We run a dense pallet store with long storage lanes on both sides of cross aisles. We need a warehouse pallet shuttle: a low, self-powered carrier that drives under a pallet, lifts it, and carries it along lane or aisle. Where the rails cross, it must change direction without turning the pallet. Our own technicians keep the fleet running, so wheels, battery and motors must come out with workshop tools, and ordinary wear parts must be available from several sources. We expect to take 200 shuttles a year.

The rack is indoors, dry and dusty, at 5 to 40 °C, and fenced against people. A crane sets each shuttle on its rails. A technician must be able to stop and isolate it by hand.

| Subject | Target or limit |
|---|---|
| Payload | 1,500 kg on a 1,200 × 1,000 mm pallet, long side across the lane |
| Speed, both directions | 1.2 m/s loaded, at least 1.3 m/s empty |
| Stop, loaded, from 1.2 m/s | within 1.0 m |
| Height above the running surface, lowered | at most 275 mm |
| Pallet lift | at least 35 mm |
| Change of direction; raising a pallet | at most 5 s each |
| Clearance under the shuttle | at least 15 mm |
| Own mass (the rack's hoist takes 2,000 kg with a pallet) | at most 450 kg |
| Work between charges, moving half the time, half of that loaded | at least 4 h |
| Charging points | 48 V, 30 A |
| Lane rails | guide faces 1,100 mm apart; ledges 55 mm wide inside them, 0 to 10 mm above the aisle rails, broken for 100 mm at each aisle rail |
| Aisle rails | guide faces 1,152 mm apart; running surfaces 75 mm wide inside them |
| Guide faces | 40 to 100 mm above the running surface |

# The design

**What the crossing asks for**

I take 380 kg for the shuttle, so 1,880 kg rolls when it is loaded. With 2% rolling resistance that needs 1,880 × 9.81 × 0.02 = 369 N. Stopping from 1.2 m/s within 1.0 m needs at least 0.72 m/s².

The two rail systems cross at nearly one level, so I need two sets of wheels and a way to swap them under load. One set can stay fixed. I fix the four aisle wheels to the body and let the lane wheels move 40 mm. Raised, they hang 30 mm above the aisle rail. Lowered, they reach 10 mm below the aisle wheels, which then clear their rail by 10 to 20 mm, depending on the ledge.

Four lane wheels would drop into the 100 mm breaks in the ledges. I use eight, in pairs 143 mm apart, so one wheel of each pair is always carried. They are 120 mm across; the aisle wheels are 160. Each flank's four wheels sit in a side frame of two 12 mm S355 cheeks, which slides on two ground columns.

**One motor for two lifts**

The wheel change lifts everything except the side frames: about 1,793 kg, or 17.6 kN. The pallet lift raises 1,500 kg and the plates, about 15.1 kN. They never happen together. A second lift drive would add about 21 kg of motor and planetary reducer to a crowded body, so one motor does both in sequence.

Cranks are the simple way. A 40 mm stroke needs a 20 mm throw, so the torque peaks at 17.6 kN × 20 mm = 352 N m before friction, and a crank has no long dwell during which the other lift can work. Cams give me both. Two cross shafts each carry two wheel cams and two plate cams. At 0° the aisle wheels carry, at 175° the lane wheels carry, and at 320° the plates are up. Each position is a dwell, so the load does not turn the shafts. The wheel cams hold an arm of about 16 mm through most of the rise: 17.6 kN × 16 mm = 282 N m.

Friction is the price of the layout. The lane wheel's middle stands 108 mm outboard of the cam, so each frame puts 8.8 kN × 0.108 m = 950 N m into its guides. Shared by two columns with bush centres 63 mm apart, that is 7.5 kN a bush before friction, or 12 N/mm² on 25 × 25 mm. Dry composite bushes carry that, but I estimate that their friction and the push of the frames' return springs raise the torque to 540 N m. The plates should need about 500.

The lift motor gives 2.4 N m × 400 × 25/22 × 0.8 = 870 N m at the rear shaft. The last spur pair loads its pinion sideways, so the pinion's hub has its own bearing beyond the teeth. A duplex chain takes half the torque to the front shaft: 270 N m / 42.8 mm = 6.3 kN.

The cams only push. Springs lift the side frames back against them, 690 N against a frame weight of 430 N, and smaller springs pull the plates down. The cams therefore stay open discs: laser-cut and milled from 42CrMo4, with an induction-hardened track and a ground bore.

**Carrying the pallet**

Two S355 plates, 155 × 1,080 × 10 mm, carry the pallet. A 10 mm square rib welded under each long edge makes a plate 2.5 times as stiff as the bare sheet. With 7.36 N/mm spread over the pallet's metre, the bending moment between the lift rollers is about 202 N m, or 87 N/mm² at the ribs.

The plate's middle lies about 60 mm outboard of its rollers. Each of its two columns takes about 217 N m, which is 142 N/mm² at 24.96 mm diameter. If a pallet bears only on the outer edge, this rises to about 330 N/mm². That is above the yield point of untreated C45 of this size, about 305 N/mm², so the columns must be of quenched and tempered 42CrMo4, which yields at 650 N/mm² or more, and then be load tested.

Along the aisle the plates are down and rest on the guide sleeves and on lugs of the side walls. The weight then goes straight through the body to the aisle wheels, 4.6 kN each, and the cams carry none of it.

**One motor for two directions**

Two travel motors would mean a second motor, reducer and servo drive. Instead, one 1.2 kW motor drives a bought reducer with two outputs, 17:1 to the aisle wheels and 13:1 to the lane wheels. Both sets always turn, and the idle one spins in the air. At 3,000 rpm that gives 1.48 and 1.45 m/s.

Loaded aisle travel takes 369 N × 0.08 m = 29.5 N m; the drive gives 55 rated and 110 peak. In the lane it takes 22 N m against 42 rated and 84 peak.

Chains and long shafts drive all four aisle wheels. Telescopic universal shafts reach the side frames. The reducer's cross output sits at mid-stroke, so each shaft works 20 mm up and 20 mm down. The short left one, 84.5 mm between its joints, then bends by 13°. Four chains in each frame connect its wheels. Every chain has an acetal slipper that is pushed along a slot and clamped.

Four corner rollers guide the shuttle on both rail systems. They measure 1,096 mm over the flanks and 1,148 mm over the ends, which leaves 2 mm a side.

**A body that comes apart**

A welded body over a metre long would need machining as one piece after welding. At 200 a year I prefer flat S355 plates, 10 and 12 mm, laser-cut, with their bearing seats milled in one set-up and joined by screws and dowels. A damaged wall can then be replaced. Covers, floor and battery tray are folded sheet. Axles, wheel cores and housings are turned. The treads are polyurethane, cast onto grooved rims so that they are keyed as well as bonded.

Bearings, chains, cam followers, motors, reducers and control gear are bought. Bearings are sealed and guide bushes run dry, because of the dust.

The battery is 48 V, 45 Ah, or 2.16 kWh. Averaged over the stated duty I expect 150 W for loaded travel, 40 W for empty travel, 40 W for starts and lifts, and 100 W for controls. That is 330 W, and 80% of the charge lasts 5.2 h.

The signal trunks to both ends lie in ducts along the right side, and cables pass the walls in grommets. The flank sensors' leads have a slack loop for the frames' 40 mm stroke.

Assembly starts at the partition, which carries both reducers. Lift shafts, end walls, side walls and floor follow, then the wheel cams, set in phase. Next come the aisle drive, the bench-built side frames and the wheels, then controls, battery and covers, and the lifting plates last. Four M12 threads in the deck lugs take the crane's swivel eyes.

For service, the shuttle frees its own wheels: standing on one set, it holds the other in the air. A wheel comes off after one screw and a cap, at a service place clear of the guide faces. The battery lifts out through the open middle deck after four screws and its plug.

**Check against the brief**

- Payload: missed as drawn, for the plate columns under an edge load and for the outer lane bearings described below; to be tested once both are changed.
- Speed: met, 1.2 m/s loaded and at least 1.45 m/s empty.
- Stop: met under drive torque, at (110/0.08 + 369)/1,880 = 0.93 m/s², or 0.78 m in the aisle and 0.77 m in the lane. Missed if power fails: the 4 N m motor brake alone needs about 1.1 m in the aisle, gear losses ignored. An 8 N m brake, rated for emergency stops, must replace it: even with no rolling resistance to help, 8 × 17/(0.08 × 1,880) = 0.90 m/s², or 0.80 m. If it makes the motor longer, the motor must still come off its reducer.
- Height: met, 237 mm in the aisle and 247 mm in the lane.
- Lift: met, 40 mm, less a millimetre or two of bending.
- Times: 3.7 s to raise a pallet and 4.4 s to change direction empty, both at rated speed; ramps to be tested. Missed for a loaded change of direction: the plates and the wheels move one after the other, which takes 320° / 39.6°/s = 8.1 s. The lift needs a 200:1 planetary reducer, which halves this, and a motor like the travel motor: 3.8 N m × 200 × 25/22 × 0.8 = 691 N m. Its room must be worked out.
- Clearance: met above the running surfaces, idle wheels excepted: 20 mm in the aisle under the lowest screw tips and 18 mm in the lane under the lowered cheeks. At a crossing the screw tips pass only 10 mm above the highest ledges, which is a miss; the floor's screws and nuts must end flush with its underside, which passes 15 mm above those ledges, and the aisle treads must be thicker by what they squash under load.
- Mass: about 380 kg by estimate, to be weighed.
- Work between charges: 5.2 h estimated, to be tested.
- Charging and rails: met, through a 48 V, 30 A contact block and the corner rollers.
- Repair: met for wheels and battery; drawing off the motors in place is to be tested. Ball bearings, chains, bushes and cam followers are standard sizes. Missed for the treads: they are cast on the shuttle's own cores, so spare wheels are special parts. You must get the wheel's drawing and tread specification, so that any polyurethane caster can recoat worn wheels.
- Temperature and dust: to be tested.
- Stopping and isolating by hand: met at the rear face for stopping, with two emergency stops. The key switch there opens the battery's main relay; safe isolation also needs the battery's plug drawn.

Some weak spots remain. The front, where the screen is, has no emergency stop; it must get one, in series with the rear two. There is no pressure-sensitive bumper or safety scanner, so the shuttle depends on the fence. When one lane wheel crosses a break, its neighbour can carry about 5.1 kN, which puts 9.3 kN on the outer 6205 bearing against a static rating near 7.8 kN. That is too much even for short, slow crossings: 6305 bearings, rated near 11 kN, must take their place, in larger cheek bores. Those bearings are the first I would inspect. The guide friction, which makes up a large part of the lift torque, should be measured on the first shuttle.

The model that follows still shows the shuttle without these changes. The plate columns, the lane bearings, the lift drive, the screws and nuts under the floor, the aisle treads, the travel brake and the front emergency stop hold up its release.

design.py (build123d, millimetres) builds the pieces and their assembly, and ends with product, the parts list, where each made piece names the folder of its shop programs. Part 1 of 4:

FILE: design.py
"""Four-way pallet shuttle for 1,500 kg. X runs along the aisle, Y along the lane; the aisle rail's top is z = 0."""
import math
from contextlib import contextmanager

from build123d import *


# ---------------------------------------------------------------- sizes
# Standard parts
COARSE = {3: 0.5, 4: 0.7, 5: 0.8, 6: 1, 8: 1.25, 10: 1.5, 12: 1.75}
CLEAR = {3: 3.4, 4: 4.5, 5: 5.5, 6: 6.6, 8: 9, 10: 11}
SINK = 2.24  # ISO 10642 head, in diameters
KEYS = {6: (6, 3.5, 2.8), 8: (7, 4, 3.3), 10: (8, 5, 3.3), 12: (8, 5, 3.3)}  # DIN 6885 by width: height, depth in shaft, depth in hub
CIRCLIPS = {25: (1.2, 23.9, 1.3), 35: (1.5, 33, 1.6), 40: (1.75, 37.5, 1.85), 62: (2, 65, 2.15)}  # DIN 471 and 472: thickness, groove, its width
B6205, B6207, B61912, HUB_UNIT = (25, 52, 15), (35, 72, 17), (60, 85, 13), (30, 62, 48)  # the last is a double-row taper roller unit
WASHERS = {4: (4.3, 9, 0.8), 10: (10.5, 20, 2), 16: (17, 30, 3)}  # ISO 7089
SNAP_RING_AT = 3.6  # a 6205 NR stands so far out of its plate
CHAIN_06B = dict(pitch=9.525, roller=6.35, inside=5.72, link=8.53, pin=3.28, wide=13.5, high=8.2, tooth=5.2, teeth=24, rows=[0])
CHAIN_08B = dict(pitch=12.7, roller=8.51, inside=7.75, link=11.3, pin=4.45, wide=17, high=11.8, tooth=7.2, teeth=16, rows=[0])
CHAIN_12B = dict(pitch=19.05, roller=12.07, inside=11.68, link=15.62, pin=5.72, wide=42.2, high=16.1, tooth=10.8, teeth=14, rows=[-9.73, 9.73])
PITCH, LANE_PITCH = CHAIN_08B["pitch"], CHAIN_06B["pitch"]
SLIP = 0.02  # comes off a shaft under a keyed hub
RUN = 0.04  # comes off a column in its bushes, or a pilot in its bore
TIGHT = 0.02  # comes off a bore that holds a dowel or a column
SNUG = 0.01  # comes off a bearing's bore (K6); this fit and the shaft's leave a third of a C3 clearance
SEAT_6205, SEAT_6207, SEAT_61912, HUB_BORE = [size[1] - SNUG for size in (B6205, B6207, B61912, HUB_UNIT)]
BUSH_GRIP = 0.05  # a wrapped bush is so much larger than its bore
CLINCH_HOLE = 8.75  # for a self-clinching M6 nut
LEAD = 0.5  # lead-in chamfer

# Body
BODY_W, BODY_L, DECK_Z = 980, 1100, 195
BELLY_Z = 25
SKIN = 2
TOP_Z = DECK_Z - SKIN
END_Y, END_T = 480, 10  # inner face of an end wall
SIDE_X, SIDE_T = 370, 12  # inner face of a side wall
FLOOR_T, FLOOR_RIM = 3, 29
FLOOR_Z = BELLY_Z + FLOOR_T
WALL_Y, FASCIA_Y = END_Y + END_T, BODY_L / 2 - SKIN
CORNER_SCREWS_Z, CORNER_DOWEL_Z, TONGUE_Z = (145, 180), 162, 122
FLOOR_SCREWS_Y, FLOOR_SCREW_Z = (-330, -130, 130, 330), 44
FLOOR_TABS_X, FLOOR_TAB_H, TAB_SCREWS = (245, 350), 26, [(s * x, 42) for s in (-1, 1) for x in (295, 330)]  # beside the aisle hubs
FASCIA_SCREWS_X, POST_X, POST_Z = (-345, -95, 95, 345), 270, 42
DECK_Y, DECK_STEP_Y, DECK_TONGUE_X, REAR_DECK_Y, DECK_SIDE_SCREW_Y = 315, 370, 308, 225, 420
LUGS_X, LUG_PITCH, LUG_ROWS, LUG_SIZE = (-214, 290), 47, (25, 65), (80, 80, 12)
SLING_ROW = 15  # an M12 thread in each deck lug takes a swivel eye while the vehicle is craned into the rack
BAR_Y, BAR_SCREWS_X, BAR_SIZE = -345, (-142, -82, 121), (300, 30, 10)
EYE_BOLTS_Y = (-235, 110)

# Aisle travel
AISLE_X, AISLE_D, TREAD_T, WHEEL_W = 31 * PITCH, 160, 8, 44
AISLE_Z = AISLE_D / 2
ARCH_D, ARCH_CORNER_Z = 174, 108
WHEEL_Y = BODY_L / 2 - 1 - WHEEL_W  # inner face of an aisle wheel
HUB_DEEP, CAP_D, CAP_T, PULLER_PCD = 10, 38, 8, 82
HUB_Y = WHEEL_Y + 6  # outer face of the bearing unit
HUB_D, HUB_PCD, HUB_STACK = 76, 92, HUB_UNIT[2]
SPROCKET_AT, SPROCKET_L, SPROCKET_ROW = 62, 32, 12  # from the bearing's outer face; a row from the hub's middle
COUPLING_D, COUPLING_L, LONG_SHAFT_D = 32, 45, 20
TREAD_KEYS, TREAD_KEY = (7, 17, 27, 37), (2.5, 1.5)  # grooves in the rims, which the treads fill: places; width, depth
DRIVE_X = -15 * PITCH  # middle of the travel reducer
REDUCER_W, REDUCER_Y, REDUCER_Z, TRAVEL_MOTOR_Z = 116, (-90, 44), (30, 190), 88
REDUCER_BOLTS = [(-70, 48), (-70, 162), (14, 48), (30, 165)]
PART_X, PART_T, PART_LOW_Z = DRIVE_X + REDUCER_W / 2, 12, 152  # left face of the partition
PART_MID = PART_X + PART_T / 2
PART_SCREWS_Z, PART_DOWELS_Z, PART_FLOOR_Y = (85, 135, 184), (42, 110), (-380, -150, 150, 300)
AISLE_RATIO, LANE_RATIO = 17, 13

# Chain tensioners: a slipper on a post is pushed along a slot into the chain and clamped there
SLIPPER_D, SLIPPER_L, SLIPPER_BORE, SLIPPER_FLANGE, SLOT_W = 32, 36, 20, 2, 12
AISLE_TAKE_UP = {-255: 25, -90: 46, 150: 46}  # travel, by x
LANE_TAKE_UP, LINK_TAKE_UP = (35, 19), 45  # long and short lane chains; link chain
STAND_AT, STAND, STAND_T, STAND_SCREWS = (-340, 100), (44, 66, 108), 4, [(22, -24), (22, 24)]  # carries the link chain's slipper

# Lane travel and wheel change, drawn with the side frames up. Down, the lane wheels reach 10 below the aisle wheels;
# the lane rail's ledge lies 0 to 10 above the aisle rail
LANE_D, LANE_Z, LANE_X, STROKE = 120, 90, 500, 40
CHEEK_X, CHEEK_T, BOX_W = 425, 12, 41  # inner cheek; room between the cheeks
OUTER_X = CHEEK_X + CHEEK_T + BOX_W
BOX_MID = OUTER_X - BOX_W / 2
CHEEK_Z, INNER_HALF, OUTER_HALF = (48, 190), 408, 477  # the inner cheek ends short of the aisle chains
LANE_HUB_L, LANE_ROW = BOX_W - 2 * SNAP_RING_AT, 9  # sprockets
BOX_STACK = LANE_HUB_L + 2 * B6205[2]
STUB_Z = 155
CROSS_Z = STUB_Z - STROKE / 2
LANE_SPANS, AISLE_SPANS = (25, 15), (16, 46)  # between the sprockets, in pitches
INNER_WHEEL_Y = math.sqrt((LANE_SPANS[0] * LANE_PITCH) ** 2 - (STUB_Z - LANE_Z) ** 2)
LANE_SLOPE = math.degrees(math.atan2(STUB_Z - LANE_Z, INNER_WHEEL_Y))
OUTER_WHEEL_Y = INNER_WHEEL_Y + LANE_SPANS[1] * LANE_PITCH
LANE_WHEELS_Y = (-OUTER_WHEEL_Y, -INNER_WHEEL_Y, INNER_WHEEL_Y, OUTER_WHEEL_Y)
END_SPACER_Y = 395  # two spacers, one above the other, pass the wheels' tilting moment to each guide block
OPEN_SPACERS = [(s * y, z) for s in (-1, 1) for y, z in ((62, 68), (205, 172), (END_SPACER_Y, 175))]
WHEEL_SPACERS = [(s * END_SPACER_Y, 144) for s in (-1, 1)]  # their outer screws have low hexagon heads, behind the lane wheels
SPACERS = OPEN_SPACERS + WHEEL_SPACERS
PILLAR_D, SPIGOT_D, SPIGOT_L = 30, 14, 5  # spacers and posts carry shear on their spigots
GUIDE_Y, GUIDE_D, BUSH_D, BUSH_L = 447, 25, 28, 25
COLUMN_D = GUIDE_D - RUN  # f7, for ISO 3547 bushes in H7 bores
GUIDE_BLOCK, GUIDE_BLOCK_Z, GUIDE_SCREWS = (60, 40, 88), 85, (44, 60)  # 2 short of the lugs at both ends of the stroke
COLUMN_LUG, COLUMN_LUG_SCREWS, COLUMN_FLOOR = (39, 55, 18), 22, 8
YOKE_D, YOKE_HUB, YOKE_THROAT, STUB_SHOULDER_X = 40, 28, 15, 421  # universal shafts
YOKE_L = YOKE_HUB + YOKE_THROAT
CROSS_ENDS = {-1: DRIVE_X - REDUCER_W / 2 - 2, 1: PART_X + PART_T + 2}  # shoulders of the reducer's cross shaft
# Two shot-peened springs hold each side frame up against its cams, with 690 N against its weight of 430
FRAME_SPRING = dict(outer=40, wire=4.2, active_coils=11, free_length=160, fitted_length=105)
FRAME_SPRING_AT, SEAT_Z, SEAT_W, SEAT_SCREWS, BRIDGE_T, ROD_D = (403.5, 135), (94, 110), 50, 28, 10, 30
BRIDGE_Z = SEAT_Z[1] + FRAME_SPRING["fitted_length"]
# The corner rollers stand proud both ways: they run on the lane rails' webs and on the aisle rails' side bars
ROLLER_X, ROLLER_Y, ROLLER_D, ROLLER_H, BRACKET_Z = 518, 544, 60, 18, 72
BRACKET_X, BRACKET_L, BRACKET_SCREWS = (476, 490, 536), 70, [(483, 81), (483, 97)]
BUFFER_L = 20  # the buffers end 4 behind the rollers and ahead of all else

# Lift drive
LIFT_SPAN = 32
LIFT_Y, LIFT_Z, LIFT_D = LIFT_SPAN * CHAIN_12B["pitch"] / 2, 136, 40
SHAFT_BUSH_D = LIFT_D + 4  # ISO 3547, in an H7 bore of the partition
LIFT_BEARING_X, LIFT_PILOT, LIFT_PCD = SIDE_X + SIDE_T - B6207[2], 82, 102
LIFT_STOPS = (0, 175, 320)  # turn of the lift shafts, each on a dwell: aisle wheels carry, lane wheels carry, plates up
LIFT_ENDS = (-3, 323)  # here the rollers meet the hollows and the horns of the wheel cams
CAM_T, CAM_L, CAM_EASE, FOLLOWER_D, FOLLOWER_W, FOLLOWER_SEAT = 14, 25, (15, 35), 32, 14, 12.05
FRAME_FOLLOWER_D, FRAME_FOLLOWER_W, FRAME_FOLLOWER_SEAT = 35, 18, 16  # KRV35 on the side frames, in an H7 seat
SHORT_SLIPPER_Y = LIFT_Y - 16  # a short lane chain is pushed down beside the follower's nut
WHEEL_CAM_X, WHEEL_CAM_R, WHEEL_CAM_BOSS, WHEEL_RISE, HORN_R, CAM_RECESS = 396, 28, 54, (6, 169), 80, (48, 4)
PLATE_CAM_X, PLATE_CAM_R, PLATE_CAM_BOSS, PLATE_RISE, PLATE_HOLLOW = LIFT_BEARING_X - CAM_L, 30, 56, (181, 314), -18
WHEEL_ROLLER_Z, PLATE_ROLLER_Z = LIFT_Z - WHEEL_CAM_R - FRAME_FOLLOWER_D / 2, LIFT_Z + PLATE_CAM_R + FOLLOWER_D / 2
MODULE, PINION_N, GEAR_N, BACKLASH, GEAR_L, GEAR_FACE, PLANETARY_RATIO = 4, 22, 25, 0.25, 72, 42, 400
GEAR_X, LINK_X, LINK_ENDS = PART_X - 5, -288, (-15, 35)
GEAR_CENTRES, LIFT_MOTOR_Z = MODULE * (PINION_N + GEAR_N) / 2, 110
MESH_AT = math.degrees(math.asin((LIFT_MOTOR_Z - LIFT_Z) / GEAR_CENTRES))  # from the gear to the pinion
LIFT_MOTOR_Y = LIFT_Y + GEAR_CENTRES * math.cos(math.radians(MESH_AT))
PLANETARY_L, PLANETARY_PILOT, PLANETARY_PCD = 190, 100, 120
PINION_SEAT, GEAR_PLATE_T, GEAR_POSTS = GEAR_FACE + 3, 12, [(459, 161), (459, 58), (338, 50)]  # the pinion's hub runs in a bearing of its own
PINION_HUB_D = B61912[0] + TIGHT  # m5
GEAR_POST_L = PART_X - GEAR_X + PINION_SEAT
SWITCH_R, FLAG_T, FLAG_AT = 42, 12, 160
GUARD_X, GUARD_Z, GUARD_T, GUARD_POSTS = (-311, -260), 190.5, 3, [(-320, -145), (-320, 40)]  # over the link chain
DECK_LIPS = {-1: (-249, -152, 32), 1: (-257, -136, 68)}  # from x, to x, depth: they screen the aisle chains and the gears

# Lifting plates, drawn down
PLATE_X, PLATE_W, PLATE_L, PLATE_T, PLATE_Z, RIB = 405, 155, 1080, 10, 227, 10
REST_Y = (325, 366)  # the lowered plates carry the pallet along the aisle; they lie on the sleeves and on these lugs of the side walls
SADDLE_SCREWS, STOP_SCREWS, STOP_SCREW_Y = 48, (-56, 0, 56), 528
COLUMN_X, COLUMN_Y, SLEEVE_W, SLEEVE_Z = 345, 200, 50, (98, 187)
SLEEVE_SCREWS, SADDLE, SADDLE_STEP, SOCKET_DEEP = (35, 60), (128, SLEEVE_W, PLATE_Z - SLEEVE_Z[1]), 10, 27
FOOT_X, FOOT_LEG, FOOT_REACH, FOOT_L, FOOT_SCREWS = PLATE_CAM_X - 2, 25, 20, 70, 44  # the roller stands on the leg's outer face
OVERTRAVEL = 1.5  # between the columns' shoulders and the sleeves, with the plates up
RETURN_SPRING = dict(outer=37, wire=2.2, active_coils=5.25, free_length=76, fitted_length=62)
SPRING_L = RETURN_SPRING["fitted_length"]

# Control face, as (x, z)
PANEL_W, PANEL_TOP, PANEL_WINDOW = 422, 206, (294, 42, 191)
PANEL_STUDS = [(x, z) for x in (-178, 178) for z in (55, 130)]
SCREEN, SCREEN_Z, SCREEN_CUTOUT, SCREEN_DEEP, SCREEN_CLAMPS = (180, 115), 123.5, (176, 110), 26, (-55, 55)
BUTTONS = [(x, 137 - 23.5 * row) for row in range(4) for x in (107, 129.5)]
BUTTON_COLOURS = ("White", "Green", "Yellow", "White", "Blue", "White", "White", "White")
PORTS_AT, PORTS_PITCH, PORT, PORTS_STUD = (118, 167), (21.5, 16), (17, 8), 25.5
AERIALS, SOCKET_AT = [(-133, 62), (-113, 62)], (198, 108)
RANGE_AT, LASER_AT, RANGE_WINDOW = [(-290, 153), (290, 153)], (194, 157), (26, 53)
EYES_AT = [(x + 44, 170) for x, _ in RANGE_AT]
MARK_AT, MARK_WINDOW, READER_AT, READER_WINDOW = (275, 82), (12, 44), (226, 61), (28, 20)
SENSOR_DEEP = FASCIA_Y - WALL_Y - 1
PALLET_EYES = [(-158, 182), (158, 182)]
FLANK_EYE_Z, FLANK_WINDOW, CHEEK_GROMMET_Z, CLIP_AT, CLIP_REACH = 75, (60, 33), 103, (63, 130), 11  # a range sensor looks along the aisle from each flank
BOARD, BOARD_Z, BOARD_HOLES, BOARD_T, STANDOFF = (150, 80), 110, (140, 70), 1.6, 6
BOARD_PORTS = {  # where the plugs sit, from the board's middle
    **{name: (-BOARD[0] / 2, 24 - 12 * k) for k, name in enumerate(("Switch 1", "Switch 2", "Switch 3", "Supply 1", "Range 1"))},
    **{name: (BOARD[0] / 2, y) for name, y in (("Laser", 23.5), ("Range 2", 11), ("Eye 2", 0), ("Mark", -11), ("Reader", -23.5))},
    **{name: (18 * k - 45, BOARD[1] / 2) for k, name in enumerate(("Eye 1", "Pallet 1", "Supply 2", "Pallet 2", "Bus 1", "Bus 2"))},
    **{f"Button {k + 1}": (44 - 22 * (k % 2), 16 - 6.5 * k) for k in range(8)}}
WIFI_AT = (-190, 138)
STOPS_AT, POWER_AT, CHARGE_AT, CHARGE_SCREWS = [(-190, 125), (190, 125)], (125, 125), (0, 110), (96, 56)  # rear face
MAIN_AT, WELL, WELL_DEEP, WELL_STUDS = (-115, 125), 50, 16, 76  # stop buttons and main switch lie sunk behind the buffers
WELLS = [*STOPS_AT, MAIN_AT]
WALL_GROMMETS = {-1: [(245, 158), (-102, 158)], 1: [(-245, 128), (-105, 70)]}  # seen from outside
SIDE_GROMMET, GROMMET_HOLE = (90, 140), 20

# Battery and control gear
BATTERY, BATTERY_AT, BATTERY_Z, BATTERY_SCREWS = (340, 245, 144), (70, -152.5), 48, (354, 150)
TRAY, TRAY_T, TRAY_SCREWS = (380, 210), 3, (300, 232)
HOOD, HOOD_AT, HOOD_T, HOOD_SKIRT, HOOD_POSTS = (306, 236), (99, 163), 1.5, 16, (280, 210)
CONTROL, CONTROL_T = (298, 228), 4
CONTROL_Z = FLOOR_Z + CONTROL_T
RAIL_Y, RAIL_L, RAIL_SCREWS = 108, 276, (-110, 110)  # EN 60715 rail 35 x 7.5
DIN_GEAR = {"Fuse terminal": (-33, 10, 70, 60), "Breaker": (-9, 36, 85, 70), "Contactor": (33, 45, 80, 88), "Converter": (77, 40, 90, 100),
            "Safety relay": (110, 22.5, 90, 105), "PLC": (173, 100, 90, 72)}  # x, width, length, height
DRIVES_X, DRIVES_Y, DRIVE_SIZE, DRIVE_SCREWS = (35, 163), 218, (122, 84, 48), (100, 94)
DUCT, DUCT_X, DUCTS_Y, DUCT_SCREWS = (30, 230, 25), 279, (-235, 0, 290), (-90, 90)

UP = (Align.CENTER, Align.CENTER, Align.MIN)
DOWN = (Align.CENTER, Align.CENTER, Align.MAX)


# ---------------------------------------------------------------- features
def pose(origin, z, x=None):
    """A place with its z axis along z, and its x axis along x."""
    x = x or ((0, 1, 0) if abs(Vector(z).normalized().X) > 0.9 else (1, 0, 0))
    return Location(Plane(origin, x_dir=x, z_dir=z))


def grid(size, centre=(0, 0)):
    return [(centre[0] + i * size[0] / 2, centre[1] + j * size[1] / 2) for i in (-1, 1) for j in (-1, 1)]


def ring(d, angles, centre=(0, 0)):
    return [(centre[0] + d / 2 * math.cos(math.radians(a)), centre[1] + d / 2 * math.sin(math.radians(a))) for a in angles]


def polar(r, angle):
    return Vector(*ring(2 * r, [angle])[0])


def mirrored(half):
    """A whole outline from its right half."""
    return [*half, *[(-x, y) for x, y in reversed(half) if x]]


def half_section(*corners):
    """Half the section of a turned piece, from corners (diameter, z) or (diameter, z, chamfer)."""
    plain, points = [Vector(c[0] / 2, c[1]) for c in corners], []
    for k, (corner, here) in enumerate(zip(corners, plain)):
        beside = (plain[k - 1], plain[(k + 1) % len(plain)])
        points += [here + (other - here).normalized() * corner[2] for other in beside] if len(corner) > 2 else [here]
    with BuildSketch(Plane.XZ) as section:
        with BuildLine():
            Polyline(*points, close=True)
        make_face()
    return section.sketch


def clip_groove(d, z, way=1):
    """Corners of a circlip's groove; the circlip bears on what lies at z."""
    _, floor, width = CIRCLIPS[round(d)]
    low = z if way > 0 else z - width
    return [(d, low), (floor, low), (floor, low + width), (d, low + width)]


def holes(d, points):
    with Locations(*points):
        Hole(d / 2)


def blind(d, depth, places):
    with Locations(*places):
        Cylinder(d / 2, depth, align=DOWN, mode=Mode.SUBTRACT)


def tapped(d, depth, places):
    """Blind threads, drilled three pitches deeper."""
    blind(d, depth, places)
    blind(round(d - COARSE[d] + 0.01, 1), depth + 3 * COARSE[d], places)


def seats(d, places):
    """Through holes for bearings and bushes, with a lead-in."""
    with Locations(*places):
        CounterSinkHole(d / 2, d / 2 + LEAD, counter_sink_angle=90)


def dowel_holes(places):
    """Blind, reamed for a 6 mm dowel."""
    with Locations(*[at * Pos(0, 0, -13) for at in places]):
        Cylinder(3, 13, align=UP, mode=Mode.SUBTRACT)
        Cone(0.1, 2.9, 1.7, align=DOWN, mode=Mode.SUBTRACT)


def slots(tensioners, thick):
    """For the M10 screws of tensioners, each given as (start, direction, travel)."""
    with BuildSketch() as outline:
        for start, way, travel in tensioners:
            with Locations(Vector(start) + polar(travel / 2, way)):
                SlotCenterToCenter(travel, SLOT_W, rotation=way)
    extrude(outline.sketch, thick, mode=Mode.SUBTRACT)


def countersunk(d, places):
    with Locations(*places):
        CounterSinkHole(CLEAR[d] / 2, SINK * d / 2, counter_sink_angle=90)


def keyseat(d, width, length, z):
    """A closed keyway on the +x side of a shaft."""
    floor = Plane((d / 2 - KEYS[width][1], 0, z), x_dir=(0, 0, 1), z_dir=(1, 0, 0))
    with BuildSketch(floor) as seat:
        SlotOverall(length, width)
    extrude(seat.sketch, KEYS[width][0], dir=(1, 0, 0), mode=Mode.SUBTRACT)


def keyway(d, width):
    """A keyway right through a hub, on its +x side."""
    Box(d / 2 + KEYS[width][2], width, 400, align=(Align.MIN, Align.CENTER, Align.CENTER), mode=Mode.SUBTRACT)


def set_screw_hole(d, z, outside, side=1):
    """Tapped from the hub's outside to its bore, a quarter turn from the key."""
    blind(d, outside + 1, [pose((0, side * (outside + 1), z), (0, side, 0))])


def bent(path, t, r, plane, length):
    """Sheet of thickness t along a path of its middle, bent with inside radius r, and drawn out square to the plane."""
    with BuildSketch(plane) as strip:
        with BuildLine():
            FilletPolyline(*path, radius=r + t / 2)
        trace(line_width=t)
    extrude(strip.sketch, length / 2, both=True)


def round_bar(d, z0, z1, mode=Mode.ADD):
    with Locations((0, 0, z0)):
        Cylinder(d / 2, z1 - z0, align=UP, mode=mode)


def block(x, y, z, mode=Mode.ADD):
    """A box between two values on each axis."""
    with Locations((sum(x) / 2, sum(y) / 2, sum(z) / 2)):
        Box(abs(x[1] - x[0]), abs(y[1] - y[0]), abs(z[1] - z[0]), mode=mode)


def hexagon(across, z0, z1, mode=Mode.ADD):
    with BuildSketch(Plane.XY.offset(z0)) as six:
        RegularPolygon(across / 2, 6, major_radius=False)
    extrude(six.sketch, z1 - z0, mode=mode)


# ---------------------------------------------------------------- body
DIAGONALS = (45, 135, 225, 315)
HUB_SCREWS = [p for s in (-1, 1) for p in ring(HUB_PCD, DIAGONALS, (s * AISLE_X, AISLE_Z))]
CORNER_X = SIDE_X + SIDE_T / 2
CORNER_SCREWS = [(s * CORNER_X, z) for s in (-1, 1) for z in CORNER_SCREWS_Z]
CORNER_DOWELS = [(s * CORNER_X, CORNER_DOWEL_Z) for s in (-1, 1)]
COLUMN_LUGS_Z = (BELLY_Z + COLUMN_LUG[2] / 2, TOP_Z - COLUMN_LUG[2] / 2)
COLUMN_LUG_DOWELS = [(s * BOX_MID, z) for s in (-1, 1) for z in COLUMN_LUGS_Z]
COLUMN_LUG_HOLES = [(x + k * COLUMN_LUG_SCREWS / 2, z) for x, z in COLUMN_LUG_DOWELS for k in (-1, 1)]
LUG_Z = TOP_Z - LUG_SIZE[2] / 2
PLANETARY_BOLTS = ring(PLANETARY_PCD, [MESH_AT + a for a in DIAGONALS], (LIFT_MOTOR_Y, LIFT_MOTOR_Z))
LIFT_HOUSING_SCREWS = [p for s in (-1, 1) for p in ring(LIFT_PCD, DIAGONALS, (s * LIFT_Y, LIFT_Z))]
SLEEVE_HOLES = [p for s in (-1, 1) for p in grid(SLEEVE_SCREWS, (s * COLUMN_Y, sum(SLEEVE_Z) / 2))]
SEAT_HOLES = [(s * FRAME_SPRING_AT[1] + k * SEAT_SCREWS / 2, sum(SEAT_Z) / 2) for s in (-1, 1) for k in (-1, 1)]
SWITCHES = ring(2 * SWITCH_R, [90 + FLAG_AT - turn for turn in LIFT_STOPS], (-LIFT_Y, LIFT_Z))
SENSOR_PITCH = {"range": 36, "mark": 28, "reader": 14, "pallet": 20, "wifi": 50}  # between the two screws in its back


def pitch_radius(chain):
    return chain["pitch"] / 2 / math.sin(math.pi / chain["teeth"])


def beside(chain, way=1):
    """From the line of a chain's centres to a slipper that touches a run from outside (1) or from inside (-1)."""
    return pitch_radius(chain) + way * ((chain["high"] + SLIPPER_D) / 2 + 0.05)


AISLE_TENSIONERS = [((x, AISLE_Z + beside(CHAIN_08B)), -90, travel) for x, travel in AISLE_TAKE_UP.items()]
LANE_TENSIONERS = [(Vector(s * y, z) + polar(beside(CHAIN_06B), 90 - s * slope), -90 - s * slope, travel) for s in (-1, 1) for y, z, slope, travel in (
    (INNER_WHEEL_Y / 2, (STUB_Z + LANE_Z) / 2, LANE_SLOPE, LANE_TAKE_UP[0]), (SHORT_SLIPPER_Y, LANE_Z, 0, LANE_TAKE_UP[1]))]
LINK_SLIPPER_Z = LIFT_Z - beside(CHAIN_12B, -1)


def pair(at, kind, upright=False):
    half = SENSOR_PITCH[kind] / 2
    return [(at[0] + k * half * (not upright), at[1] + k * half * upright) for k in (-1, 1)]


def sensor_screws(end):
    """On the end wall at that end, seen from outside: -1 is the front."""
    both = [p for at in RANGE_AT for p in pair(at, "range", True)] + [p for at in PALLET_EYES for p in pair(at, "pallet")]
    front = pair(LASER_AT, "range") + pair(MARK_AT, "mark", True) + pair(READER_AT, "reader") + pair(WIFI_AT, "wifi")
    return both + front * (end < 0)


def lug_screws(end):
    return [(-end * x + k * LUG_PITCH / 2, LUG_Z) for x in LUGS_X for k in (-1, 1)]


def partition_screws(end):
    return [(-end * PART_MID, z) for z in PART_SCREWS_Z]


def partition_dowels(end):
    return [(-end * PART_MID, z) for z in PART_DOWELS_Z]


def deck_screws(end):
    (left, right), (near, far), half = LUGS_X, [end * (END_Y - row) for row in LUG_ROWS], LUG_PITCH / 2
    if end > 0:
        return [(x + k * half, far) for x in LUGS_X for k in (-1, 1)]
    return [(left - half, far), (left + half, near), (right - half, far), (right - half, near), (right + half, near)]


def end_wall(end):
    """Seen from outside, y up."""
    with BuildPart() as wall:
        with BuildSketch() as outline:
            with Locations((0, (BELLY_Z + TOP_Z) / 2)):
                RectangleRounded(BODY_W, TOP_Z - BELLY_Z, 2)
        extrude(outline.sketch, END_T)
        holes(HUB_D, [(-AISLE_X, AISLE_Z), (AISLE_X, AISLE_Z)])
        if end < 0:
            seats(SEAT_6205, [pose((DRIVE_X, AISLE_Z, 0), (0, 0, -1))])
            slots(AISLE_TENSIONERS, END_T)
        holes(GROMMET_HOLE, WALL_GROMMETS[end])
        holes(CLEAR[8], CORNER_SCREWS + COLUMN_LUG_HOLES + partition_screws(end))
        holes(CLEAR[6], lug_screws(end) + TAB_SCREWS)
        holes(CLEAR[4], sensor_screws(end))
        holes(6 - TIGHT, CORNER_DOWELS + COLUMN_LUG_DOWELS + partition_dowels(end))
        holes(6, HUB_SCREWS + [(-POST_X, POST_Z), (POST_X, POST_Z)])
        holes(8, [(s * x, z) for s in (-1, 1) for x, z in BRACKET_SCREWS])
        holes(3, grid(BOARD_HOLES, (0, BOARD_Z)))
        tapped(5, 11, [pose((x, TOP_Z, END_T / 2), (0, 1, 0)) for x in FASCIA_SCREWS_X])
    return wall.part


def make_front_wall():
    return end_wall(-1)


def make_rear_wall():
    return end_wall(1)


def make_side_wall():
    """Its ends are cut away below for the aisle hubs and their chains.."""
    cut, notch = 404, 366
    half = [(cut, BELLY_Z), (cut, 60), (notch, 60), (notch, 100), (cut, 100), (cut, TONGUE_Z), (END_Y, TONGUE_Z), (END_Y, TOP_Z),
            (REST_Y[1], TOP_Z), (REST_Y[1], PLATE_Z), (REST_Y[0] + 10, PLATE_Z), (REST_Y[0], TOP_Z)]
    with BuildPart() as wall:
        with BuildSketch() as outline:
            Polygon(*mirrored(half), align=None)
            fillet([v for v in outline.vertices() if abs(v.X) < END_Y and v.Y < TOP_Z - 1], 6)
            fillet([v for v in outline.vertices() if abs(v.X) < END_Y and v.Y > TOP_Z - 1], 3)
            with Locations((0, CROSS_Z)):
                RectangleRounded(56, STROKE + 54, 24, mode=Mode.SUBTRACT)  # the universal shaft moves here
        extrude(amount=SIDE_T)
        holes(LIFT_PILOT, [(-LIFT_Y, LIFT_Z), (LIFT_Y, LIFT_Z)])
        holes(GROMMET_HOLE, [SIDE_GROMMET])
        countersunk(6, [(*p, SIDE_T) for p in LIFT_HOUSING_SCREWS])
        holes(CLEAR[8], SLEEVE_HOLES + SEAT_HOLES)
        holes(CLEAR[6], [(y, FLOOR_SCREW_Z) for y in FLOOR_SCREWS_Y])
        tapped(8, 18, [pose((s * END_Y, z, SIDE_T / 2), (s, 0, 0)) for s in (-1, 1) for z in CORNER_SCREWS_Z])
        dowel_holes([pose((s * END_Y, CORNER_DOWEL_Z, SIDE_T / 2), (s, 0, 0)) for s in (-1, 1)])
        tapped(5, 11, [pose((s * DECK_SIDE_SCREW_Y, TOP_Z, SIDE_T / 2), (0, 1, 0)) for s in (-1, 1)])
    return wall.part


def make_partition():
    """Carries both reducers. x is the product's y, y is up, z = 0 is its left face."""
    bar, (front, rear) = BAR_SIZE[1] / 2 + 1, REDUCER_Y
    top = [(END_Y, TOP_Z), (265, TOP_Z), (240, PART_LOW_Z), (rear + 25, PART_LOW_Z), (rear, 180), (front, 180), (front - 25, PART_LOW_Z),
           (-265, PART_LOW_Z), (-280, TOP_Z), (BAR_Y + bar, TOP_Z), (BAR_Y + bar, TOP_Z - BAR_SIZE[2] - 1), (BAR_Y - bar, TOP_Z - BAR_SIZE[2] - 1),
           (BAR_Y - bar, TOP_Z), (-END_Y, TOP_Z)]
    with BuildPart() as wall:
        with BuildSketch():
            Polygon((-END_Y, FLOOR_Z), (END_Y, FLOOR_Z), *top, align=None)
            with Locations((SPROCKET_AT + SPROCKET_L / 2 + SPROCKET_ROW - HUB_Y, AISLE_Z)):
                RectangleRounded(34, 86, 6, mode=Mode.SUBTRACT)  # for the long aisle chain
            with Locations((-175, 90), (165, 90)):
                RectangleRounded(110, 70, 20, mode=Mode.SUBTRACT)
        extrude(amount=PART_T)
        holes(46, [(0, CROSS_Z)])
        seats(SHAFT_BUSH_D, [(-LIFT_Y, LIFT_Z, PART_T), (LIFT_Y, LIFT_Z, PART_T)])
        holes(PLANETARY_PILOT, [(LIFT_MOTOR_Y, LIFT_MOTOR_Z)])
        holes(CLEAR[10], PLANETARY_BOLTS)
        holes(SPIGOT_D, GEAR_POSTS)
        countersunk(10, [(*p, PART_T) for p in REDUCER_BOLTS])
        holes(12.5, SWITCHES)
        tapped(8, 18, [pose((end * END_Y, z, PART_T / 2), (end, 0, 0)) for end in (-1, 1) for z in PART_SCREWS_Z])
        dowel_holes([pose((end * END_Y, z, PART_T / 2), (end, 0, 0)) for end in (-1, 1) for z in PART_DOWELS_Z])
        tapped(6, 12, [pose((y, FLOOR_Z, PART_T / 2), (0, -1, 0)) for y in PART_FLOOR_Y])
        tapped(8, 16, [pose((y, PART_LOW_Z, PART_T / 2), (0, 1, 0)) for y in EYE_BOLTS_Y])
    return wall.part


STAND_HOLES = [(STAND_AT[0] + x, STAND_AT[1] + y) for x, y in STAND_SCREWS]
FLOOR_NUTS = grid(TRAY_SCREWS, BATTERY_AT) + grid(HOOD_POSTS, HOOD_AT) + GUARD_POSTS + STAND_HOLES
DRIVE_HOLES = [p for x in DRIVES_X for p in grid(DRIVE_SCREWS, (x, DRIVES_Y))]


def make_floor():
    """Its four end tabs tie the lower edges of the end walls against side loads on the aisle wheels.."""
    rim, tab, (inner, outer) = SIDE_X - FLOOR_T / 2, END_Y - FLOOR_T / 2, FLOOR_TABS_X
    with BuildPart() as floor:
        bent([(-rim, FLOOR_RIM), (-rim, FLOOR_T / 2), (rim, FLOOR_T / 2), (rim, FLOOR_RIM)], FLOOR_T, FLOOR_T, Plane.XZ, 730)
        Box(2 * outer, 2 * (END_Y - 2 * FLOOR_T), FLOOR_T, align=UP)
        for s in (-1, 1):
            bent(mirrored([(tab, FLOOR_TAB_H), (tab, FLOOR_T / 2)]), FLOOR_T, FLOOR_T, Plane.YZ.offset(s * (inner + outer) / 2), outer - inner)
        blind(CLINCH_HOLE, FLOOR_T, [pose((x, end * END_Y, z - BELLY_Z), (0, end, 0)) for end in (-1, 1) for x, z in TAB_SCREWS])
        holes(CLEAR[6], [(PART_MID, y) for y in PART_FLOOR_Y] + [(HOOD_AT[0] + x, RAIL_Y) for x in RAIL_SCREWS] + DRIVE_HOLES)
        holes(CLINCH_HOLE, FLOOR_NUTS)
        holes(3, [(DUCT_X, y + k) for y in DUCTS_Y for k in DUCT_SCREWS])
        blind(CLINCH_HOLE, FLOOR_T, [pose((s * SIDE_X, y, FLOOR_SCREW_Z - BELLY_Z), (s, 0, 0)) for s in (-1, 1) for y in FLOOR_SCREWS_Y])
    return floor.part


def fascia():
    """Seen from outside, y up; the inner face is z = 0. The top and the two corners are folded back."""
    side, top, corner = BODY_W / 2 - 2 * SKIN, DECK_Z - 2 * SKIN, 3 * SKIN
    with BuildPart() as cover:
        with BuildSketch() as face:
            Polygon(*mirrored([(AISLE_X, BELLY_Z), (AISLE_X, ARCH_CORNER_Z), (side, ARCH_CORNER_Z), (side, top)]), align=None)
            with Locations((-AISLE_X, AISLE_Z), (AISLE_X, AISLE_Z)):
                Circle(ARCH_D / 2, mode=Mode.SUBTRACT)
            with Locations(*RANGE_AT):
                Rectangle(*RANGE_WINDOW, mode=Mode.SUBTRACT)
        extrude(face.sketch, SKIN)
        bent([(SKIN / 2, top - corner), (SKIN / 2, DECK_Z - SKIN / 2), (END_Y - FASCIA_Y, DECK_Z - SKIN / 2)], SKIN, SKIN, Plane.ZY, 2 * side - SKIN)
        for s in (-1, 1):
            edge, middle = s * (BODY_W - SKIN) / 2, Plane.XZ.offset(-(ARCH_CORNER_Z + top - 1) / 2)
            bent([(s * (side - 1), SKIN / 2), (edge, SKIN / 2), (edge, WALL_Y + 0.5 - FASCIA_Y)], SKIN, SKIN, middle, top - 1 - ARCH_CORNER_Z)
        holes(18.5, EYES_AT)
        holes(CLEAR[6], [(-POST_X, POST_Z), (POST_X, POST_Z)])
        blind(CLEAR[5], SKIN, [pose((x, DECK_Z, END_Y + END_T / 2 - FASCIA_Y), (0, 1, 0)) for x in FASCIA_SCREWS_X])
        blind(12, SKIN, [pose((x, DECK_Z, WALL_Y + 8 - FASCIA_Y), (0, 1, 0)) for x, _ in PALLET_EYES])
    return cover.part


def make_front_fascia():
    windows = [((0, SCREEN_Z), SCREEN_CUTOUT), (LASER_AT, RANGE_WINDOW[::-1]), (MARK_AT, MARK_WINDOW), (READER_AT, READER_WINDOW)]
    with BuildPart() as cover:
        add(fascia())
        with BuildSketch():
            for at, size in windows + [(at, PORT) for at in grid(PORTS_PITCH, PORTS_AT)]:
                with Locations(at):
                    Rectangle(*size)
        extrude(amount=SKIN, mode=Mode.SUBTRACT)
        holes(16.2, BUTTONS)
        holes(12.5, [SOCKET_AT])
        holes(CLEAR[6], AERIALS)
        holes(6, PANEL_STUDS)
    return cover.part


def make_rear_fascia():
    with BuildPart() as cover:
        add(fascia())
        with BuildSketch():
            with Locations(CHARGE_AT):
                RectangleRounded(50, 56, 5)
            with Locations(*WELLS):
                RectangleRounded(WELL, WELL, 3)
        extrude(amount=SKIN, mode=Mode.SUBTRACT)
        holes(16.2, [POWER_AT])
        holes(CLEAR[4], grid(CHARGE_SCREWS, CHARGE_AT))
    return cover.part


def make_switch_bracket():
    """A hat behind a window of the fascia, whose inner face is z = 0.."""
    side, floor = (WELL + SKIN) / 2, SKIN / 2 - WELL_DEEP
    with BuildPart() as bracket:
        bent(mirrored([(WELL_STUDS / 2 + 7, -SKIN / 2), (side, -SKIN / 2), (side, floor)]), SKIN, SKIN, Plane.YZ, WELL)
        Hole(22.3 / 2)
        holes(6, [(0, -WELL_STUDS / 2), (0, WELL_STUDS / 2)])
    return bracket.part


def make_yellow_panel():
    wide, low, high = PANEL_WINDOW
    with BuildPart() as panel:
        with BuildSketch() as outline:
            Polygon(*mirrored([(PANEL_W / 2, BELLY_Z), (PANEL_W / 2, DECK_Z - 1), (PANEL_W / 2 - 19, PANEL_TOP)]), align=None)
            fillet(outline.vertices(), 3)
            with Locations((0, (low + high) / 2)):
                RectangleRounded(wide, high - low, 2, mode=Mode.SUBTRACT)
            with Locations(LASER_AT):
                Rectangle(*RANGE_WINDOW[::-1], mode=Mode.SUBTRACT)
        extrude(amount=SKIN)
        holes(12.5, [SOCKET_AT])
    return panel.part


def deck(end, inner):
    """The corners step back for the feet of the lifting plates."""
    half = [(DECK_TONGUE_X, inner), (DECK_TONGUE_X, DECK_STEP_Y), (BODY_W / 2, DECK_STEP_Y), (BODY_W / 2, END_Y - 0.5)]
    with BuildPart() as sheet:
        with BuildSketch() as outline:
            Polygon(*[(end * x, end * y) for x, y in mirrored(half)], align=None)
            if end > 0:
                with Locations(HOOD_AT):
                    Rectangle(HOOD[0] + 3, HOOD[1] + 3, mode=Mode.SUBTRACT)
            fillet(outline.vertices(), 2)
        extrude(outline.sketch, SKIN)
        (left, right, deep), lip = DECK_LIPS[end], end * (inner - 1.5 * SKIN)
        bent([(end * (inner + 5), SKIN / 2), (lip, SKIN / 2), (lip, -deep)], SKIN, SKIN, Plane.YZ.offset((left + right) / 2), right - left)
        holes(CLEAR[8], deck_screws(end) + [(x, BAR_Y) for x in BAR_SCREWS_X if end < 0])
        holes(CLEAR[5], [(s * CORNER_X, end * DECK_SIDE_SCREW_Y) for s in (-1, 1)])
        holes(13, [(x, end * (END_Y - SLING_ROW)) for x in LUGS_X])
    return sheet.part


def make_front_deck():
    return deck(-1, DECK_Y)


def make_rear_deck():
    return deck(1, REAR_DECK_Y)


def make_deck_lug():
    """y = 0 lies on the end wall.."""
    wide, long, thick = LUG_SIZE
    with BuildPart() as lug:
        with BuildSketch() as outline:
            Rectangle(wide, long, align=(Align.CENTER, Align.MIN))
            fillet(outline.vertices().group_by(Axis.Y)[-1], 10)
        extrude(amount=thick)
        holes(8, [(k * LUG_PITCH / 2, row) for k in (-1, 1) for row in LUG_ROWS])
        holes(12, [(0, SLING_ROW)])
        tapped(6, 13, [pose((k * LUG_PITCH / 2, 0, thick / 2), (0, -1, 0)) for k in (-1, 1)])
    return lug.part


BAR_X = (BAR_SCREWS_X[0] + BAR_SCREWS_X[-1]) / 2


def make_deck_bar():
    """Stiffens the free edge of the front deck.."""
    with BuildPart() as bar:
        Box(*BAR_SIZE, align=UP)
        holes(8, [(x - BAR_X, 0) for x in BAR_SCREWS_X])
    return bar.part


POST_STUDS = {"Fascia post": END_T, "Hood post": CONTROL_T + FLOOR_T + 4, "Guard post": FLOOR_T + 4}


def post(d, length, stud):
    """An M6 stud below, an M6 thread in its top.."""
    with BuildPart() as pillar:
        revolve(half_section((0, -stud), (6, -stud, 0.7), (6, -2), (4.5, -2), (4.5, 0), (d, 0, LEAD), (d, length, LEAD), (0, length)))
        tapped(6, 15, [(0, 0, length)])
        for s in (-1, 1):
            block((s * (d / 2 - 1), s * d), (-d, d), (length - 22, length - 10), Mode.SUBTRACT)  # spanner flats
    return pillar.part


def make_fascia_post():
    return post(15, FASCIA_Y - WALL_Y, POST_STUDS["Fascia post"])


def make_hood_post():
    return post(15, DECK_Z - HOOD_T - CONTROL_Z, POST_STUDS["Hood post"])


def make_guard_post():
    return post(15, GUARD_Z - FLOOR_Z, POST_STUDS["Guard post"])


def make_chain_guard():
    """x and y as in the product."""
    t, (outer, inner), front, rear = GUARD_T, GUARD_X, 2 - DECK_Y, REAR_DECK_Y - 2
    (x, first), (_, last), skirt = *GUARD_POSTS, LINK_HUB / 2 + 3 - LIFT_Y
    with BuildPart() as guard:
        with BuildSketch() as outline:
            Polygon((inner - 2 * t, front), (inner - 2 * t, rear), (outer, rear), (outer, last + 35), (x - 9, last + 15), (x - 9, first - 15),
                    (outer, first - 25), (outer, front), align=None)
            fillet([v for v in outline.vertices() if v.X < outer + 1], 4)
        extrude(outline.sketch, t)
        bent([(inner - 4 * t, t / 2), (inner - t / 2, t / 2), (inner - t / 2, -28)], t, t, Plane.XZ.offset(-(skirt + rear) / 2), rear - skirt)
        holes(CLEAR[6], GUARD_POSTS)
    return guard.part


def make_chain_stand():
    """An angle on the floor."""
    t, (foot, wide, high) = STAND_T, STAND
    with BuildPart() as stand:
        bent([(-t / 2, high), (-t / 2, t / 2), (foot - t, t / 2)], t, t, Plane.XZ, wide)
        with BuildSketch(Plane.YZ):
            with Locations((0, LINK_SLIPPER_Z - FLOOR_Z - LINK_TAKE_UP / 2)):
                SlotCenterToCenter(LINK_TAKE_UP, SLOT_W, rotation=90)
        extrude(amount=-t, mode=Mode.SUBTRACT)
        holes(CLEAR[6], STAND_SCREWS)
    return stand.part


def make_battery_tray():
    """Its top is z = 0.."""
    t, foot, wall = TRAY_T, FLOOR_Z - BATTERY_Z + TRAY_T / 2, TRAY[1] / 2 - 10
    with BuildPart() as tray:
        half = [(TRAY_SCREWS[1] / 2 + 9, foot), (wall, foot), (wall, -t / 2)]
        bent(mirrored(half), t, t, Plane.YZ, TRAY[0])
        holes(CLINCH_HOLE, grid(BATTERY_SCREWS))
        holes(CLEAR[6], grid(TRAY_SCREWS))
    return tray.part


def make_control_plate():
    with BuildPart() as plate:
        with BuildSketch():
            RectangleRounded(*CONTROL, 5)
        extrude(amount=CONTROL_T)
        holes(CLEAR[6], grid(HOOD_POSTS))
        holes(4, [(x - HOOD_AT[0], y - HOOD_AT[1]) for x, y in DRIVE_HOLES] + [(x, RAIL_Y - HOOD_AT[1]) for x in RAIL_SCREWS])
    return plate.part


def make_control_hood():
    """Its top is z = 0. The long skirt screens the universal shaft; cables and air pass under the short ones."""
    t, (wide, long) = HOOD_T, HOOD
    x, y = (wide - t) / 2, (long - t) / 2
    with BuildPart() as hood:
        Box(wide - 4 * t, long - 4 * t, t, align=DOWN)
        bent([(-x, -HOOD_SKIRT), (-x, -t / 2), (x, -t / 2), (x, -HOOD_SKIRT)], t, t, Plane.XZ, long - 6 * t)
        bent([(-y, -150), (-y, -t / 2), (y, -t / 2), (y, -HOOD_SKIRT)], t, t, Plane.YZ, wide - 6 * t)
        holes(CLEAR[6], grid(HOOD_POSTS))
    return hood.part


def make_io_board():
    with BuildPart() as board:
        Box(*BOARD, BOARD_T, align=UP)
        holes(3.2, grid(BOARD_HOLES))
    return board.part


# ---------------------------------------------------------------- wheels and aisle drive
def rim(d):
    """The corners of a wheel core's rim, as (diameter, z)."""
    (wide, deep), core = TREAD_KEY, d - 2 * TREAD_T
    keys = [(core - 2 * deep * down, z + k * wide / 2) for z in TREAD_KEYS for down, k in ((0, -1), (1, -1), (1, 1), (0, 1))]
    return [(core, 0), *keys, (core, WHEEL_W)]


def tread(d):
    """Slightly crowned."""
    outer, crown = d / 2, 0.8
    with BuildPart() as tyre:
        with BuildSketch(Plane.XZ) as section:
            with BuildLine():
                Polyline((outer - crown, 0), *[(across / 2, z) for across, z in rim(d)], (outer - crown, WHEEL_W))
                ThreePointArc((outer - crown, WHEEL_W), (outer, WHEEL_W / 2), (outer - crown, 0))
            make_face()
            fillet([v for v in section.vertices() if v.X > outer - 1], 1.5)
        revolve(axis=Axis.Z)
    return tyre.part


def make_aisle_tread():
    return tread(AISLE_D)


def make_lane_tread():
    return tread(LANE_D)


CAP_Z = WHEEL_W - HUB_DEEP


def make_aisle_core():
    """z = 0 is its inner face, which is hollowed for the hub's nose."""
    bore, dish = HUB_UNIT[0], WHEEL_W - 3
    with BuildPart() as core:
        revolve(half_section((bore, HUB_DEEP, LEAD), (80, HUB_DEEP), (80, 0, 1), *rim(AISLE_D), (98, WHEEL_W, 1.5), (98, dish),
                             (58, dish, 1), (58, CAP_Z), (bore, CAP_Z, LEAD)))
        keyway(bore, 8)
        blind(5, 12, [(*p, dish) for p in ring(PULLER_PCD, range(30, 360, 60))])
    return core.part


def make_lane_core():
    """Its face is."""
    d, bore = LANE_D - 2 * TREAD_T, B6205[0]
    with BuildPart() as core:
        revolve(half_section((bore, 0, LEAD), *rim(LANE_D), (d - 16, WHEEL_W, 1.5), (d - 16, CAP_Z), (bore, CAP_Z, LEAD)))
        keyway(bore, 8)
        holes(12, ring(58, range(30, 360, 60)))
    return core.part


def make_wheel_cap():
    with BuildPart() as cap:
        revolve(half_section((0, 0), (CAP_D, 0), (CAP_D, CAP_T, 1.5), (0, CAP_T)))
        countersunk(8, [(0, 0, CAP_T)])
    return cap.part


AISLE_COLLAR = WHEEL_Y + HUB_DEEP - HUB_Y
AISLE_NOSE = HUB_Y - WHEEL_Y - CAP_Z + 0.5
COUPLING_AT = SPROCKET_AT + SPROCKET_L
AISLE_TAIL = COUPLING_AT + COUPLING_L / 2 - 0.5
AISLE_KEYS = [(HUB_UNIT[0], 8, 20, (AISLE_NOSE - AISLE_COLLAR) / 2), (25, 8, 25, SPROCKET_AT + SPROCKET_L / 2), (LONG_SHAFT_D, 6, 18, (COUPLING_AT + AISLE_TAIL) / 2)]


def make_aisle_axle():
    """z runs inward from the bearing's outer face: wheel, collar, bearing, M30 x 1.5 for its nut, sprocket, coupling.."""
    d, tail = HUB_UNIT[0], LONG_SHAFT_D - SLIP
    with BuildPart() as axle:
        revolve(half_section((0, AISLE_NOSE), (d - SLIP, AISLE_NOSE, LEAD), (d - SLIP, -AISLE_COLLAR), (37, -AISLE_COLLAR), (37, 0), (d, 0),
                             (d, SPROCKET_AT, 1), (25 - SLIP, SPROCKET_AT), (25 - SLIP, COUPLING_AT, LEAD),
                             (tail, COUPLING_AT), (tail, AISLE_TAIL, LEAD), (0, AISLE_TAIL)))
        for seat in AISLE_KEYS:
            keyseat(*seat)
        tapped(8, 16, [pose((0, 0, AISLE_NOSE), (0, 0, -1))])
    return axle.part


HUB_SEAT, HUB_FLANGE = HUB_Y - WALL_Y, 7


def make_aisle_housing():
    bore, flange, end = HUB_BORE, HUB_SEAT - HUB_FLANGE, HUB_STACK + 7
    with BuildPart() as housing:
        revolve(half_section((54, -3), (72, -3, 1), (72, flange), (104, flange, LEAD), (104, HUB_SEAT), (HUB_D - RUN, HUB_SEAT), (HUB_D - RUN, end, 1),
                             (bore, end, 1), *clip_groove(bore, HUB_STACK)[::-1], (bore, 0), (54, 0)))
        holes(CLEAR[6], ring(HUB_PCD, DIAGONALS))
    return housing.part


def spacer(bore, d, length):
    with BuildPart() as tube:
        revolve(half_section((bore, 0), (d, 0), (d, length, 0.3), (bore, length, 0.3)))
    return tube.part


DRIVE_SPACER = END_Y - SNAP_RING_AT - HUB_Y + SPROCKET_AT


def make_drive_spacer():
    return spacer(B6205[0] + 0.2, 32, DRIVE_SPACER)


COUPLING_SCREWS = (COUPLING_L / 4, 3 * COUPLING_L / 4)

def make_coupling():
    with BuildPart() as sleeve:
        revolve(half_section((LONG_SHAFT_D, 0, LEAD), (COUPLING_D, 0, LEAD), (COUPLING_D, COUPLING_L, LEAD), (LONG_SHAFT_D, COUPLING_L, LEAD)))
        keyway(LONG_SHAFT_D, 6)
        for z in COUPLING_SCREWS:
            set_screw_hole(6, z, COUPLING_D / 2)
    return sleeve.part


LONG_HALF = HUB_Y - AISLE_TAIL - 1
LONG_KEYS = [(LONG_SHAFT_D, 6, 18, s * (LONG_HALF - 11)) for s in (-1, 1)]


def make_long_shaft():
    """Ground bar that joins a front aisle axle to the rear one.."""
    with BuildPart() as shaft:
        Cylinder(LONG_SHAFT_D / 2, 2 * LONG_HALF)
        for seat in LONG_KEYS:
            keyseat(*seat)
    return shaft.part


DRIVE_PLUG, DRIVE_FROM = 36, REDUCER_Y[0] - 1
DRIVE_SHOULDER = HUB_Y - COUPLING_AT + DRIVE_FROM
DRIVE_CLIP = DRIVE_SHOULDER + SPROCKET_L + DRIVE_SPACER + B6205[2]
DRIVE_KEYS = [(25, 8, 32, -DRIVE_PLUG / 2), (25, 8, 25, DRIVE_SHOULDER + SPROCKET_L / 2)]


def make_drive_shaft():
    """z runs forward from the reducer's hollow output.."""
    d, end = B6205[0], DRIVE_CLIP + 4
    with BuildPart() as shaft:
        revolve(half_section((0, -DRIVE_PLUG), (d - SLIP, -DRIVE_PLUG, LEAD), (d - SLIP, 0), (30, 0), (30, DRIVE_SHOULDER), (d, DRIVE_SHOULDER),
                             *clip_groove(d, DRIVE_CLIP), (d, end, LEAD), (0, end)))
        for seat in DRIVE_KEYS:
            keyseat(*seat)
    return shaft.part


def make_chain_slipper():
    bore = SLIPPER_BORE - 0.1
    with BuildPart() as slipper:
        revolve(half_section((bore, 0, LEAD), (SLIPPER_D, 0, LEAD), (SLIPPER_D, SLIPPER_L, LEAD), (bore, SLIPPER_L, LEAD)))
    return slipper.part


def slipper_post(slippers):
    """Its flange, at z = 0, is clamped over a slot.."""
    end = SLIPPER_FLANGE + slippers * SLIPPER_L
    with BuildPart() as pin:
        revolve(half_section((0, 0), (28, 0), (28, SLIPPER_FLANGE), (SLIPPER_BORE, SLIPPER_FLANGE), (SLIPPER_BORE, end, 1), (0, end)))
        tapped(10, 21, [pose((0, 0, 0), (0, 0, -1))])
    return pin.part


def make_short_post():
    return slipper_post(1)


def make_long_post():
    return slipper_post(2)


def make_roller_bracket():
    """x and z as in the product; y = 0 is its middle. It fits all four corners: the roller takes the hole further from the wall."""
    (inner, outer, tip), off = BRACKET_X, ROLLER_Y - WALL_Y - BRACKET_L / 2
    with BuildPart() as bracket:
        with BuildSketch(Plane.XZ) as section:
            Polygon((inner, BRACKET_Z), (tip, BRACKET_Z), (tip, BRACKET_Z + 8), (outer, BRACKET_Z + 8), (outer, ARCH_CORNER_Z - 2), (inner, ARCH_CORNER_Z - 2), align=None)
        extrude(amount=BRACKET_L / 2, both=True)
        holes(CLEAR[10], [(ROLLER_X, -off), (ROLLER_X, off)])
        blind(CLEAR[8], BRACKET_L, [pose((x, BRACKET_L / 2, z), (0, 1, 0)) for x, z in BRACKET_SCREWS])
    return bracket.part


# ---------------------------------------------------------------- side frames
CHEEK_BORES = [(y, LANE_Z) for y in LANE_WHEELS_Y] + [(0, STUB_Z)]
GUIDE_HOLES = [p for s in (-1, 1) for p in grid(GUIDE_SCREWS, (s * GUIDE_Y, GUIDE_BLOCK_Z + GUIDE_BLOCK[2] / 2))]


WHEEL_ROLLERS = [(-LIFT_Y, WHEEL_ROLLER_Z), (LIFT_Y, WHEEL_ROLLER_Z)]
FLANK_EYE_SCREWS = pair((0, FLANK_EYE_Z), "range")
CHEEK_TOOLING = [(s * y, z) for s in (-1, 1) for y, z in ((150, 68), (340, 165))]  # they hold a cheek on the machine's table
CHEEK_CROWN = [(60, CHEEK_Z[1]), (40, CHEEK_Z[1] + 7)]  # over the drive stub's bearing


def make_inner_cheek():
    """Its two ears carry the spring bridges.."""
    (low, high), ear, half = CHEEK_Z, FRAME_SPRING_AT[1], SEAT_W / 2
    with BuildPart() as plate:
        with BuildSketch() as outline:
            Polygon(*mirrored([(INNER_HALF, low), (INNER_HALF, high), (ear + half + 8, high), (ear + half, BRIDGE_Z),
                               (ear - half, BRIDGE_Z), (ear - half - 8, high), *CHEEK_CROWN]), align=None)
            fillet([v for v in outline.vertices() if abs(v.X) > INNER_HALF - 1], 6)
            with Locations((-ear, 130), (ear, 130)):
                RectangleRounded(100, 76, 20, mode=Mode.SUBTRACT)
        extrude(amount=CHEEK_T)
        seats(SEAT_6205, [(*p, CHEEK_T) for p in CHEEK_BORES])
        holes(GROMMET_HOLE, [(0, CHEEK_GROMMET_Z)])
        holes(SPIGOT_D, SPACERS)
        holes(CLEAR[8], CHEEK_TOOLING)
        holes(FRAME_FOLLOWER_SEAT, WHEEL_ROLLERS)
        holes(CLEAR[4], FLANK_EYE_SCREWS)
        holes(5, [CLIP_AT])
        tapped(8, 14, [pose((y, BRIDGE_Z, CHEEK_T / 2), (0, 1, 0)) for y, _ in SEAT_HOLES])
    return plate.part


def make_outer_cheek():
    """The flank.."""
    low, high = CHEEK_Z
    with BuildPart() as plate:
        with BuildSketch() as outline:
            Polygon(*mirrored([(OUTER_HALF, low), (OUTER_HALF, high), *CHEEK_CROWN]), align=None)
            fillet([v for v in outline.vertices() if abs(v.X) == OUTER_HALF], 8)
            with Locations((0, FLANK_EYE_Z)):
                RectangleRounded(*FLANK_WINDOW, 3, mode=Mode.SUBTRACT)
        extrude(amount=CHEEK_T)
        seats(SEAT_6205, [pose((*p, 0), (0, 0, -1)) for p in CHEEK_BORES])
        holes(SPIGOT_D, SPACERS)
        holes(CLEAR[8], GUIDE_HOLES + CHEEK_TOOLING)
        slots(LANE_TENSIONERS, CHEEK_T)
    return plate.part


def pillar(length):
    """Stands between two plates, with a spigot and an M10 thread in each end.."""
    spigot, top = SPIGOT_D - SLIP, length + SPIGOT_L
    with BuildPart() as bar:
        revolve(half_section((0, -SPIGOT_L), (spigot, -SPIGOT_L, LEAD), (spigot, 0), (PILLAR_D, 0, LEAD), (PILLAR_D, length, LEAD), (spigot, length),
                             (spigot, top, LEAD), (0, top)))
        tapped(10, 18.5, [Pos(0, 0, top), pose((0, 0, -SPIGOT_L), (0, 0, -1))])
    return bar.part


def make_cheek_spacer():
    return pillar(BOX_W)


def make_guide_block():
    """The column stands on z."""
    wide, thick, high = GUIDE_BLOCK
    face = OUTER_X - BOX_MID
    with BuildPart() as guide:
        block((-wide / 2, wide / 2), (face - thick, face), (0, high))
        Hole(BUSH_D / 2)
        chamfer(guide.edges().filter_by(GeomType.CIRCLE), LEAD)
        tapped(8, 16, [pose((x, face, z), (0, 1, 0)) for x, z in grid(GUIDE_SCREWS, (0, high / 2))])
    return guide.part


GUIDE_L = TOP_Z - BELLY_Z - COLUMN_FLOOR


def make_guide_column():
    """Induction hardened and ground shaft, tapped in its soft core.."""
    with BuildPart() as column:
        Cylinder(COLUMN_D / 2, GUIDE_L, align=UP)
        chamfer(column.edges().filter_by(GeomType.CIRCLE), 1)
        tapped(8, 16, [pose((0, 0, 0), (0, 0, -1))])
    return column.part


def column_lug(floor):
    """The column stands on z."""
    wide, long, high = COLUMN_LUG
    back, bore = END_Y - GUIDE_Y, GUIDE_D + 0.02
    with BuildPart() as lug:
        block((-wide / 2, wide / 2), (back - long, back), (-high / 2, high / 2))
        revolve(half_section((0, floor - high / 2), (bore, floor - high / 2), (bore, high / 2 - LEAD), (bore + 2 * LEAD, high / 2), (0, high / 2)), mode=Mode.SUBTRACT)
        tapped(8, 17, [pose((k * COLUMN_LUG_SCREWS / 2, back, 0), (0, 1, 0)) for k in (-1, 1)])
        dowel_holes([pose((0, back, 0), (0, 1, 0))])
        if floor:
            countersunk(8, [pose((0, 0, -high / 2), (0, 0, -1))])
    return lug.part


def make_column_lug():
    return column_lug(0)


def make_column_foot():
    """The column is screwed down on its floor."""
    return column_lug(COLUMN_FLOOR)
